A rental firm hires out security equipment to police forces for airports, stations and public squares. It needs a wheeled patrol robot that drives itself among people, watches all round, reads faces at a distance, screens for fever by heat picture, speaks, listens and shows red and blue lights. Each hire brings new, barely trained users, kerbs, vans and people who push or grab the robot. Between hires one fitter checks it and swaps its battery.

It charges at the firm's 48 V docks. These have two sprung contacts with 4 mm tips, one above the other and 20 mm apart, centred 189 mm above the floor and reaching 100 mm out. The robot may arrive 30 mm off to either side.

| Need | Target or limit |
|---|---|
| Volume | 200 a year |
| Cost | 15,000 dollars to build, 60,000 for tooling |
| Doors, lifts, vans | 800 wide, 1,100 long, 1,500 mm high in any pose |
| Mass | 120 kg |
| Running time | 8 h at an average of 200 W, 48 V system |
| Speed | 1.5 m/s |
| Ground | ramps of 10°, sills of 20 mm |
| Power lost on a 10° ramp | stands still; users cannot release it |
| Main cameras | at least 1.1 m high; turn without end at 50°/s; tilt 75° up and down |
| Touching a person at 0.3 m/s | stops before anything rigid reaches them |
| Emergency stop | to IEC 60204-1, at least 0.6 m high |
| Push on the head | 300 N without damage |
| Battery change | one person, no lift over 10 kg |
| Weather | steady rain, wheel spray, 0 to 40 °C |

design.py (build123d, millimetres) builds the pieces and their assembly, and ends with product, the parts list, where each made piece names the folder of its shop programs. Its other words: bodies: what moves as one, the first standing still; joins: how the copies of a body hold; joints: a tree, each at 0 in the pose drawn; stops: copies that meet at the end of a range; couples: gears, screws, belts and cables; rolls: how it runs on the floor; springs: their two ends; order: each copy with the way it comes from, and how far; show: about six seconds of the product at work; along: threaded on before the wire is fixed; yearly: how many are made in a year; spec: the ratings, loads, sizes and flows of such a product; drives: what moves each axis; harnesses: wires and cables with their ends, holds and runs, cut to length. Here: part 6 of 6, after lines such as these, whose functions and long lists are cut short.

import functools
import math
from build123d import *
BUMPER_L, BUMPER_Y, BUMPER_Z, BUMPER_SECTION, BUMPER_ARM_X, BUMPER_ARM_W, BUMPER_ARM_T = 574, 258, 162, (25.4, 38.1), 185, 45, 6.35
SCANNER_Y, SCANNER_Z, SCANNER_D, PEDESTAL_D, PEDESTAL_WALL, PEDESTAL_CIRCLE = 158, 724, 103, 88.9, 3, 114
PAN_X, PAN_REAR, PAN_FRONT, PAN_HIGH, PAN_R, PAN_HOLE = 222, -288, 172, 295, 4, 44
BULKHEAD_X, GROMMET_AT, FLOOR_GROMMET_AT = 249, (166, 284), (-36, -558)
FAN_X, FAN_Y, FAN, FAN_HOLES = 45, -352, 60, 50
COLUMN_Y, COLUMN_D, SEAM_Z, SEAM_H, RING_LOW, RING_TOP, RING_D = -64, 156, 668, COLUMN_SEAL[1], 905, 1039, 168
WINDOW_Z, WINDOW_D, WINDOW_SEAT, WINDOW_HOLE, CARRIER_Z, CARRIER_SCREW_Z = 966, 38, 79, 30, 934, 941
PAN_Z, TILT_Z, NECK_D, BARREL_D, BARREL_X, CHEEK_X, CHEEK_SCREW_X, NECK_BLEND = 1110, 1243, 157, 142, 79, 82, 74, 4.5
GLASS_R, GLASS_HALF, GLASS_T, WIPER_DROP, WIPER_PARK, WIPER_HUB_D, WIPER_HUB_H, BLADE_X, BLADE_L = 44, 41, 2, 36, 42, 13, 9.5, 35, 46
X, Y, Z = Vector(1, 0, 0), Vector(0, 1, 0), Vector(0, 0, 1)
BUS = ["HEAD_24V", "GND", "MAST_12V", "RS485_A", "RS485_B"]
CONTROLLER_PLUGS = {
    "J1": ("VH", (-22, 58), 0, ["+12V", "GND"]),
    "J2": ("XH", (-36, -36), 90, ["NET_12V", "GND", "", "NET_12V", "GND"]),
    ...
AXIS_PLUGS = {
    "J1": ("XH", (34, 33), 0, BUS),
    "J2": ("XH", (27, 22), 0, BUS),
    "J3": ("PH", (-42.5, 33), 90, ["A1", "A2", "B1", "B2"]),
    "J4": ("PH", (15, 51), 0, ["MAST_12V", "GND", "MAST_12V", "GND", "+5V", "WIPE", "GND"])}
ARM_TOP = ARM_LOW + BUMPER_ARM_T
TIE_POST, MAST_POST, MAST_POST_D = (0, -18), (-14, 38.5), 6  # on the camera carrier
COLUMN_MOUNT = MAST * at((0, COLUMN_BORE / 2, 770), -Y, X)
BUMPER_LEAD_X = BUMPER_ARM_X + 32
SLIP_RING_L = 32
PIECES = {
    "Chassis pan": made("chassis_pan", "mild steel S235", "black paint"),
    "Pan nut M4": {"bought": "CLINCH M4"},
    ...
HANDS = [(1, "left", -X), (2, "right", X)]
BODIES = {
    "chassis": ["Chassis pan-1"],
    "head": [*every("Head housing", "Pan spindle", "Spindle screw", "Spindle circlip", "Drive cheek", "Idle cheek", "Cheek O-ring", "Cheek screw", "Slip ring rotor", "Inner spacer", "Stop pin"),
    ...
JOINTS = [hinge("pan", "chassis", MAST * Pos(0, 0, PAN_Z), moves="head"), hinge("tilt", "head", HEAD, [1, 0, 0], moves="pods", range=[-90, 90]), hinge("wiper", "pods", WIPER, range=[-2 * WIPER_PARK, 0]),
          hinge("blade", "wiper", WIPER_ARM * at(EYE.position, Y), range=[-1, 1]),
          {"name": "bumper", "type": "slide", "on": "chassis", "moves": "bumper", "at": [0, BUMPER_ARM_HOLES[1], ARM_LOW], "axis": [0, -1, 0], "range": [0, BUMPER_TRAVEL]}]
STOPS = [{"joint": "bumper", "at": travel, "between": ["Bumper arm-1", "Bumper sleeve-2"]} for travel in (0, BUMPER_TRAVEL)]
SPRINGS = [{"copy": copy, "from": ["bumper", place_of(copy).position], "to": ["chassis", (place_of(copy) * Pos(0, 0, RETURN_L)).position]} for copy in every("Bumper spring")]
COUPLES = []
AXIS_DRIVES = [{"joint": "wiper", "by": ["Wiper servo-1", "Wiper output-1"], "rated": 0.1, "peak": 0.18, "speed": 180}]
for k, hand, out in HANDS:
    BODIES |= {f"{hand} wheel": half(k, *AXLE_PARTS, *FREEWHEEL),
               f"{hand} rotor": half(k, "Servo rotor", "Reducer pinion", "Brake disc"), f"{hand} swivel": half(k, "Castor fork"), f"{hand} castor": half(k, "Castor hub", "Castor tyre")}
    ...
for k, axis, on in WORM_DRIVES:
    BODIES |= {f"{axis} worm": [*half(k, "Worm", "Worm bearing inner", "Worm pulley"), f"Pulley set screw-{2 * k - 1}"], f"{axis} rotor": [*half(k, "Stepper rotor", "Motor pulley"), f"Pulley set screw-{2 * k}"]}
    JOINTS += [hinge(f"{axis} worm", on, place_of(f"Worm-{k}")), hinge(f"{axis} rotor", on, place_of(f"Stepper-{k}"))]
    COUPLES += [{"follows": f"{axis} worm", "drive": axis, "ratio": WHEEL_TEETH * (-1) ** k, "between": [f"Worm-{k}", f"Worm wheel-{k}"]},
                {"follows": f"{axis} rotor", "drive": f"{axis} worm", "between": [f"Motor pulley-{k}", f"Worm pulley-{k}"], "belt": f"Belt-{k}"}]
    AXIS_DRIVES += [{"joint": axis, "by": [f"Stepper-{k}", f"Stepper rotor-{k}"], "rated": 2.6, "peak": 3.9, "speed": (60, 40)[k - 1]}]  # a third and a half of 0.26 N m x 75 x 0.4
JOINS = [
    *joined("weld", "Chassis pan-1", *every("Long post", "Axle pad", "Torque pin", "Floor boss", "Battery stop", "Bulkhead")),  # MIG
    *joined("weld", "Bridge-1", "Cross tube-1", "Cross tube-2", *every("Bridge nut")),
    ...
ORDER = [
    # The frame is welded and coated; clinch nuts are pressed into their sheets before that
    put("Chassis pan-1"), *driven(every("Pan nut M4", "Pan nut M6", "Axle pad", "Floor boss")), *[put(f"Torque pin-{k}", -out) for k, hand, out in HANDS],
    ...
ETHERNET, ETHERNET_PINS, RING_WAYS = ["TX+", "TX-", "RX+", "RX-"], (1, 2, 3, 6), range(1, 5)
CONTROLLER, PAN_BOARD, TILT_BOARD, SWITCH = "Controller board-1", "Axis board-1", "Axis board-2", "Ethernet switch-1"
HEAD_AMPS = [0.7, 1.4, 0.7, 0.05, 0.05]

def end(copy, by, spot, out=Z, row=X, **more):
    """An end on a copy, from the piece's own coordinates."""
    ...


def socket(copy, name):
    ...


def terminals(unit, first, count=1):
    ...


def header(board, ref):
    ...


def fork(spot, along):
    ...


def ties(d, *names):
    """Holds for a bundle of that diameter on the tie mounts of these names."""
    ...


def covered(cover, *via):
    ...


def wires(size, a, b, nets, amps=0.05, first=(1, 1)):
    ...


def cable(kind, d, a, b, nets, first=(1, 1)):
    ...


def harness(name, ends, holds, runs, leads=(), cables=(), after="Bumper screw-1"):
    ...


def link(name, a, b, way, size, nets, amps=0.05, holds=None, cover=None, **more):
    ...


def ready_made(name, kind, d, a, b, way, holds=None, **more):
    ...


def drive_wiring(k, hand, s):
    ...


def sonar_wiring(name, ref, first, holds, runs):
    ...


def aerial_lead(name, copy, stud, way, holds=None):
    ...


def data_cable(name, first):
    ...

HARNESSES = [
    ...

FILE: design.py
    link("Contactor coil", terminals("Safety relay", 18, 4), terminals("Contactor", 6, 4), [105, (-20, 160, 295)], "AWG20", ["COIL_24V", "GND", "MIRROR", "MIRROR_RETURN"], [0.2, 0.2, 0.05, 0.05]),
    link("Computer supply", terminals("Converter 24 V", 1, 2), socket("Computer-1", "power"), [450, (70, 108, 350), (-130, 125, 455), "computer front", 342, "computer rear", 125, (-170, -320, 490)], "AWG18", ["+24V", "GND"], 3,
         ties(5, "computer front", "computer rear"), "twisted"),
    link("Controller supply", terminals("Converter 12 V", 0, 2), header(CONTROLLER, "J1"), [215, (150, 115, 360), "supply front", 350, "supply rear", 160, (115, -335, 385)], "AWG18", ["+12V", "GND"], 6,
         ties(5, "supply front", "supply rear"), "twisted"),
    harness("Key", {"switch": end("Key switch-1", "solder", (0, 0, -30), -Z, pitch=3.5), "pack": socket("Battery-1", "key"), "relay": terminals("Safety relay", 22, 2)},
            {**ties(4.5, "key"), **ties(3.5, "reset"), "y": fork((-186, -240, 435), Y)},
            [covered("twisted", "switch", 260, (-190, -400, 440), "key", 23, "y", 325, "reset", 325, (-130, 122, 405), (0, 160, 335), "relay"), covered("twisted", "y", 90, "pack")],
            wires("AWG22", "switch", "pack", ["KEY", "KEY_RETURN"], 0.1) + wires("AWG22", "switch", "relay", ["RESET", "RESET_RETURN"], first=(3, 1))),
    harness("Charge", {"pack": socket("Battery-1", "charge"), "plus": end("Strip washer-2", "ring M4", (0, 0, 0.8), -Y, Z), "minus": end("Strip washer-1", "ring M4", (0, 0, 0.8), X, Z)},
            {**ties(6, "charge front", "charge rear", "charge tail"), "y": fork((*FLOOR_GROMMET_AT, 265), Z)},
            [["pack", 160, (-115, -235, 425), (-165, -222, 405), "charge front", 295, "charge rear", 120, "charge tail", 120, (*FLOOR_GROMMET_AT, 312), "y", 61, "plus"], ["y", 105, (-12, -570, 205), "minus"]],
            wires("AWG16 silicone", "pack", "plus", ["CHARGE_48V"], 10) + wires("AWG16 silicone", "pack", "minus", ["0V"], 10, (2, 1))),
    # Stop circuit and drives
    link("Stop", end("Stop button-1", "screw", (0, 0, -36), -Z, pitch=4.5), terminals("Safety relay", 7, 4),
         [500, (172, -405, 548), (210, -385, 560), (240, -420, 563), (215, -470, 560), (172, -472, 545), (176, -455, 500), (184, -420, 458), "stop rear", 350, "stop front", 310, (150, 130, 430), (40, 130, 340)], "AWG22",
         ["STOP_1", "STOP_1_RETURN", "STOP_2", "STOP_2_RETURN"], 0.05, ties(4.5, "stop front", "stop rear"), "yellow sleeve", after="Column-1"),  # long enough for the raised lid
    link("Bumper", end("Bumper strip-1", "lead", (BUMPER_LEAD_X, -28, 0), -Y, pitch=2), terminals("Safety relay", 26, 2),
         [45, (216, 238, 174), "arm", 240, (BUMPER_ARM_X + 19, 185, ARM_TOP + 2.5), (204, 158, 205), (198, 175, 245), (160, 215, 252), "bumper", 170, (65, 205, 285), (30, 175, 305)], "AWG22", ["EDGE", "EDGE_RETURN"], 0.05,
         {"arm": {"tie": "Bumper arm-2", "at": (BUMPER_ARM_X + 19, 222, ARM_TOP + 2.2), "along": Y}, **ties(4, "bumper")}, "sleeve", after="Bumper spring-1"),
    link("Stop link", terminals("Safety relay", 28, 6), header(CONTROLLER, "J10"), [325, (55, 158, 345), (150, 138, 455), "link front", 350, "link rear", 265, (168, -385, 455)], "AWG24",
         CONTROLLER_PLUGS["J10"][3], [1.3, 1.3, 0.05, 0.05, 0.05, 0.05], ties(4.5, "link front", "link rear"), "twisted"),
    link("Clear link", terminals("Safety relay", 24, 2), socket("Computer-1", "clear"), [370, (10, 160, 350), (-135, 118, 470), "clear front", 342, "clear rear", 195, (-180, -370, 482)], "AWG22",
         ["TEST_B", "CLEAR_B"], 0.05, ties(3.5, "clear front", "clear rear"), "yellow sleeve"),
    *drive_wiring(1, "Left", -1), *drive_wiring(2, "Right", 1),
    harness("CAN", {"board": header(CONTROLLER, "J6"), "left": socket("Servo driver-1", "can"), "right": socket("Servo driver-2", "can"), "pack": socket("Battery-1", "can")},
            {**ties(4, "can", "can front"), "y": fork((186, -240, 378), Y), "z": fork((0, 28, 293), -Z)},
            [covered("twisted", "board", 125, "can", 23, "y", 325, "can front", 295, (160, 102, 380), (100, 75, 385), (15, 35, 365), "z"), ["y", 115, (160, -222, 400), (135, -240, 410), "pack"],
             ["z", 75, (-35, 28, 273), "left"], ["z", 75, (35, 28, 273), "right"]],
            [wire for k, to in enumerate(("left", "right", "pack")) for wire in wires("AWG26", "board", to, CONTROLLER_PLUGS["J6"][3][:3], first=(3 * k + 1, 1))]),
    # Body
    sonar_wiring("Front sonars", "J8", 1, {**ties(4, "sonar rear", "sonar front"), "y": fork((118, 205, 369), -X), **ties(2.5, "sonar right", "sonar left")},
                 [covered("braid", "board", 170, "sonar rear", 350, "sonar front", 175, "y"), ["y", 45, "right"], ["y", 70, "sonar right", 125, "sonar left", 80, "left"]]),
    sonar_wiring("Rear sonars", "J9", 3, {**ties(4, "sonar post"), "y": fork((155, -570, 355), -X), **ties(2.5, "sonar tail")},
                 [covered("braid", "board", 115, "sonar post", 50, "y"), ["y", 65, "right"], ["y", 165, "sonar tail", 170, "left"]]),
    harness("Speakers", {"amplifier": socket("Computer-1", "sound"), **{hand: end(f"Speaker-{k}", "spade 4.8", (0, 0, -30), -Z, pitch=14) for k, hand, out in HANDS}},
            {**ties(4, "sound rear", "sound front", "sound left", "sound right"), "y": fork((-165, 150, 400), -Z)},
            [covered("twisted", "amplifier", 255, (-165, -345, 510), "sound rear", 255, "sound front", 145, "y", 125, "left"),
             covered("twisted", "y", 140, "sound left", 148, "sound right", 192, (170, 165, 340), "right")],
            wires("AWG22", "amplifier", "left", ["LEFT+", "LEFT-"], 1.5) + wires("AWG22", "amplifier", "right", ["RIGHT+", "RIGHT-"], 1.5, (3, 1))),
    harness("Fans", {"board": header(CONTROLLER, "J5"), **{hand: end(f"Fan-{k}", "lead", (20, FAN / 2, -18), Y, pitch=1.6) for k, hand, out in HANDS}}, {**ties(3.5, "fans"), "y": fork((85, -300, 286), X)},
            [covered("twisted", "board", 290, (76, -340, 365), (150, -300, 345), (170, -272, 305), (GROMMET_AT[0], PAN_REAR - 1, GROMMET_AT[1]), "fans", 28, "y", 133, "left"), ["y", 34, "right"]],
            [wire for k, hand, out in HANDS for wire in wires("AWG24", "board", hand, ["FAN_12V", "FANS"], 0.2, (2 * k - 1, 1))], after="Tray screw-1"),
    # Tray
    harness("Network supply", {"board": header(CONTROLLER, "J2"), "switch": socket(SWITCH, "power"), "router": socket("Router-1", "power")}, {"y": fork((62, -469, 430), -X)},
            [["board", 105, "y", 41, "router"], ["y", 120, (-10, -469, 445), "switch"]],
            wires("AWG22", "board", "switch", ["NET_12V", "GND"], 1.3) + wires("AWG22", "board", "router", ["NET_12V", "GND"], 0.7, (4, 1))),
    link("Serial", header(CONTROLLER, "J7"), socket("Computer-1", "serial"), [345, (85, -485, 450), (-60, -488, 490)], "AWG26", ["TX", "RX", "GND"], cover="twisted"),
    ready_made("Computer net", "Cat6 slim", 3.8, socket(SWITCH, "pc"), socket("Computer-1", "net"), [150, (-66, -426, 510)]),
    ready_made("Router net", "Cat6 slim", 3.8, socket(SWITCH, "router"), socket("Router-1", "net"), [130, (0, -442, 475)]),
    ready_made("Scanner net", "Cat6 slim", 3.8, socket(SWITCH, "scanner"), end("Scanner base-1", "RJ45", (0, 0, 2), -Z, after="Scanner base-1"),
               [445, (-10, -378, 500), (150, -350, 515), (181, -290, 502), "scanner rear", 275, "scanner front", 350, (45, 145, 490), (0, SCANNER_Y, 535)], ties(4, "scanner front", "scanner rear"), after="@scanner"),
    # Lid: the leads stay plugged in while it stands on its stays
    harness("Lid", {"board": header(CONTROLLER, "J4"), "probe": end("Climate probe-1", "JST PH 3", (0, 0, -14), -Z),
                    **{colour.lower(): end(f"{colour} light base-1", "JST XH 2", (0, 0, 0), -Z, keyed=f"{colour.lower()} sleeve") for colour in ("Red", "Blue")}},
            {**ties(4.5, "lid"), "y": fork((100, -560, 555), -X), "z": fork((-20, -520, 560), -X)},
            [covered("braid", "board", 235, (145, -460, 470), "lid", 370, (125, -574, 522), (140, -590, 565), (215, -615, 580), (250, -570, 578), (170, -555, 585), "y"), ["y", 135, "z", 120, "red"], ["y", 65, "blue"], ["z", 210, "probe"]],
            wires("AWG24", "board", "red", ["AUX_12V", "RED"], 0.5) + wires("AWG24", "board", "blue", ["AUX_12V", "BLUE"], 0.5, (3, 1)) + wires("AWG24", "board", "probe", ["+5V", "PROBE", "GND"], first=(5, 1)),
            after="Column-1"),
    aerial_lead("left", "Aerial base-1", 16, [560, (15, -400, 520), (-20, -465, 555), (-110, -475, 555), (-155, -410, 540)]),
    aerial_lead("right", "Aerial base-2", 16, [540, (65, -400, 490), (100, -470, 505), (135, -440, 490), (125, -370, 470), (155, -335, 500)]),
    aerial_lead("whip", "Whip aerial-1", 14, [540, (45, -410, 510), (100, -420, 555), (110, -485, 545), (45, -500, 490), (10, -510, 545)]),
    aerial_lead("gnss", "GNSS aerial-1", 14, [440, (15, -325, 530), (-115, -320, 550), (-155, -275, 542), "gnss", 445, (-165, -115, 555), (-220, -85, 565), (-270, -115, 565), (-225, -150, 570), (-165, -80, 570), (-130, -55, 555)],
                ties(3, "gnss")),
    # Column and head
    harness("Ring", {"computer": socket("Computer-1", "ring"), **{f"camera {k}": end(f"Ring camera-{k}", "JST SH 4", (0, 0, -18), -Z, keyed="numbered sleeve") for k in RING_WAYS},
                     **{f"microphone {k}": end(f"Microphone-{k}", "JST SH 2", (0, 0, 0), -Z, keyed="numbered sleeve") for k in RING_WAYS}},
            {**ties(5.5, "ring", "ring bridge"), "post": {"tie": "Camera carrier-1", "at": (0, COLUMN_Y + TIE_POST[1] - 5.5, CARRIER_Z + 12), "along": Z}, "y": fork((0, COLUMN_Y - 22, 968), Z)},
            [covered("braid", "computer", 275, (-125, -375, 525), (-158, -300, 510), "ring", 130, (-140, -108, 505), "ring bridge", 490, (-35, -92, 535), (-10, -90, 650), "post"), ["post", 23, "y"],
             *[["y", length, f"camera {k}"] for k, length in zip(RING_WAYS, (60, 60, 31, 31))], *[["y", length, f"microphone {k}"] for k, length in zip(RING_WAYS, (65, 85, 65, 38))]],
            [wire for k in RING_WAYS for wire in wires("AWG28", "computer", f"camera {k}", ["CAMERA_12V", "GND"], 0.1, (4 * k - 3, 1))],
            [cable("micro coax 75 ohm, 0.08 mm2", 1.4, "computer", f"{to} {k}", [f"{net}_{k}", f"{net}_{k}_SCREEN"], first)
             for k in RING_WAYS for to, net, first in (("camera", "VIDEO", (4 * k - 1, 3)), ("microphone", "SOUND", (15 + 2 * k, 1)))], after="Column-1"),
    # The mast's bundle hangs on ties in the column and on the carrier; only two light tails go on to the plugs, long enough to lift the head 80
    harness("Mast", {"controller": header(CONTROLLER, "J3"), "zoom": socket(SWITCH, "zoom"), "heat": socket(SWITCH, "heat"), "pan": header(PAN_BOARD, "J1"),
                     "data": end("Slip ring stator-1", "JST GH 8", (0, -5, -SLIP_RING_L), -Z)},
            {"y": fork((161, -295, 497), Y), **ties(8.5, "mast", "mast bridge"), "column": {"tie": "Column mount-1", "at": (COLUMN_MOUNT * Pos(0, 0, 9)).position, "along": Z},
             "post": {"tie": "Camera carrier-1", "at": (MAST_POST[0], COLUMN_Y + MAST_POST[1] - 8, CARRIER_Z + 12), "along": Z}, "z": fork((MAST_POST[0], COLUMN_Y + MAST_POST[1] - 8, 962), Z)},
            [covered("braid", "controller", 195, (135, -345, 450), "y", 130, "mast", 130, (140, -108, 505), "mast bridge", 330, (35, -85, 535), (10, -30, 640), "column", 186, "post", 16, "z"),
             ["z", 170, (5, -15, 995), (-20, -5, 1010), (-36, -28, 1005), "pan"], ["zoom", 255, (-10, -345, 470), (120, -335, 490), "y"], ["heat", 225, (10, -338, 462), (120, -328, 485), "y"],
             ["z", 205, (-30, -55, 990), (-25, -80, 980), (-3, -75, 985), "data"]],
            wires("AWG22", "controller", "pan", BUS[:3], [1.3, 2, 0.7]), [cable("1x2x0.14 screened cable", 2.9, "controller", "pan", BUS[3:], (4, 4)), data_cable("zoom", 1), data_cable("heat", 5)], after="Column-1"),
    link("Slip ring supply", header(PAN_BOARD, "J2"), end("Slip ring stator-1", "JST PA 5", (0, 5, -SLIP_RING_L), -Z), [90, (-18, -48, 1000)], "AWG24", BUS, HEAD_AMPS, after="Board screw-1"),
    *[link(f"{axis} stepper", header(f"Axis board-{k}", "J3"), end(f"Stepper-{k}", "JST PH 4", (0, -21.15, -29.75), -Y), way, "AWG26", AXIS_PLUGS["J3"][3], 1, cover="twisted", after=f"Board screw-{3 * k}")
      for k, axis, way in ((1, "Pan", [135, (40, -50, 1015), (10, -92, 1000)]), (2, "Tilt", [130, (0, -45, 1283), (25, -88, 1258)]))],
    harness("Head", {"slip ring": end("Slip ring rotor-1", "lead", (0, 0, 14), pitch=0.8), "bus": header(TILT_BOARD, "J1"), "pods": header(TILT_BOARD, "J4"),
                     "heat": end("Thermal camera-1", "JST GH 6", (0, 24, 0), -Y), "zoom": end("Zoom camera-1", "JST GH 6", (0, 24, 0), -Y), "wiper": end("Wiper servo-1", "JST GH 3", (0, 0, -24), -Z)},
            {"y": fork((0, COLUMN_Y, 1163), Z), "z": fork((2, COLUMN_Y + 28, 1178), X), **ties(4, "head"), "shaft": {"tie": "Tilt shaft-1", "at": (36, COLUMN_Y, TILT_Z - 14.7), "along": X},
             "bore": fork((12, COLUMN_Y, TILT_Z - 5), Z), "pod": fork((128, COLUMN_Y - 6, TILT_Z), X)},
            [["slip ring", 104, "y", 34, "z", 29, "head", 135, (50, -30, 1193), (60, -50, 1188), (58, -64, 1213), "shaft", 31, "bore", 174, (-110, -64, 1243), (-128, -66, 1243), "heat"], ["y", 75, "bus"], ["z", 70, "pods"],
             ["bore", 126, (60, -64, 1245), "pod", 29, "zoom"], ["pod", 100, (140, -55, 1211), "wiper"]],
            wires("AWG26 PTFE", "slip ring", "bus", BUS, HEAD_AMPS) + wires("AWG28 PTFE", "pods", "wiper", AXIS_PLUGS["J4"][3][4:], 0.3, (5, 1))
            + [wire for k, to in enumerate(("zoom", "heat")) for wire in wires("AWG26 PTFE", "pods", to, AXIS_PLUGS["J4"][3][:2], 0.4, (2 * k + 1, 1))],
            [cable("1x2x0.05 twisted pair robot cable", 1.6, "slip ring", to, [f"{to.upper()}_{net}" for net in ETHERNET[n:n + 2]], (len(BUS) + 4 * k + n + 1, n + 3)) for k, to in enumerate(("zoom", "heat")) for n in (0, 2)],
            after="@tilt unit")]

product = {
    "name": "Police patrol robot",
    "yearly": 200,
    "pieces": PIECES,
    "bodies": BODIES,
    "joins": JOINS,
    "joints": JOINTS,
    "stops": STOPS,
    "springs": SPRINGS,
    "couples": COUPLES,
    "drives": AXIS_DRIVES,
    "rolls": {"along": [0, 1, 0], "wheels": [[f"{hand} {wheel}", f"{tyre}-{k}"] for wheel, tyre in (("wheel", "Tyre"), ("castor", "Castor tyre")) for k, hand, out in HANDS]},
    "harnesses": HARNESSES,
    "order": ORDER,
    "show": [{"move": {"roll": 600}, "seconds": 2}, {"move": {"pan": 150, "tilt": -25}, "seconds": 2.5}, {"move": {"tilt": 70, "wiper": -2 * WIPER_PARK}, "seconds": 2.4},
             {"move": {"roll": 1300, "pan": 0, "tilt": 0, "wiper": 0}, "seconds": 2.5}],
    "spec": {"size": [714, 955, 1314], "grams": 100000, "volts": 48, "watts": 200, "run_hours": 8},
}
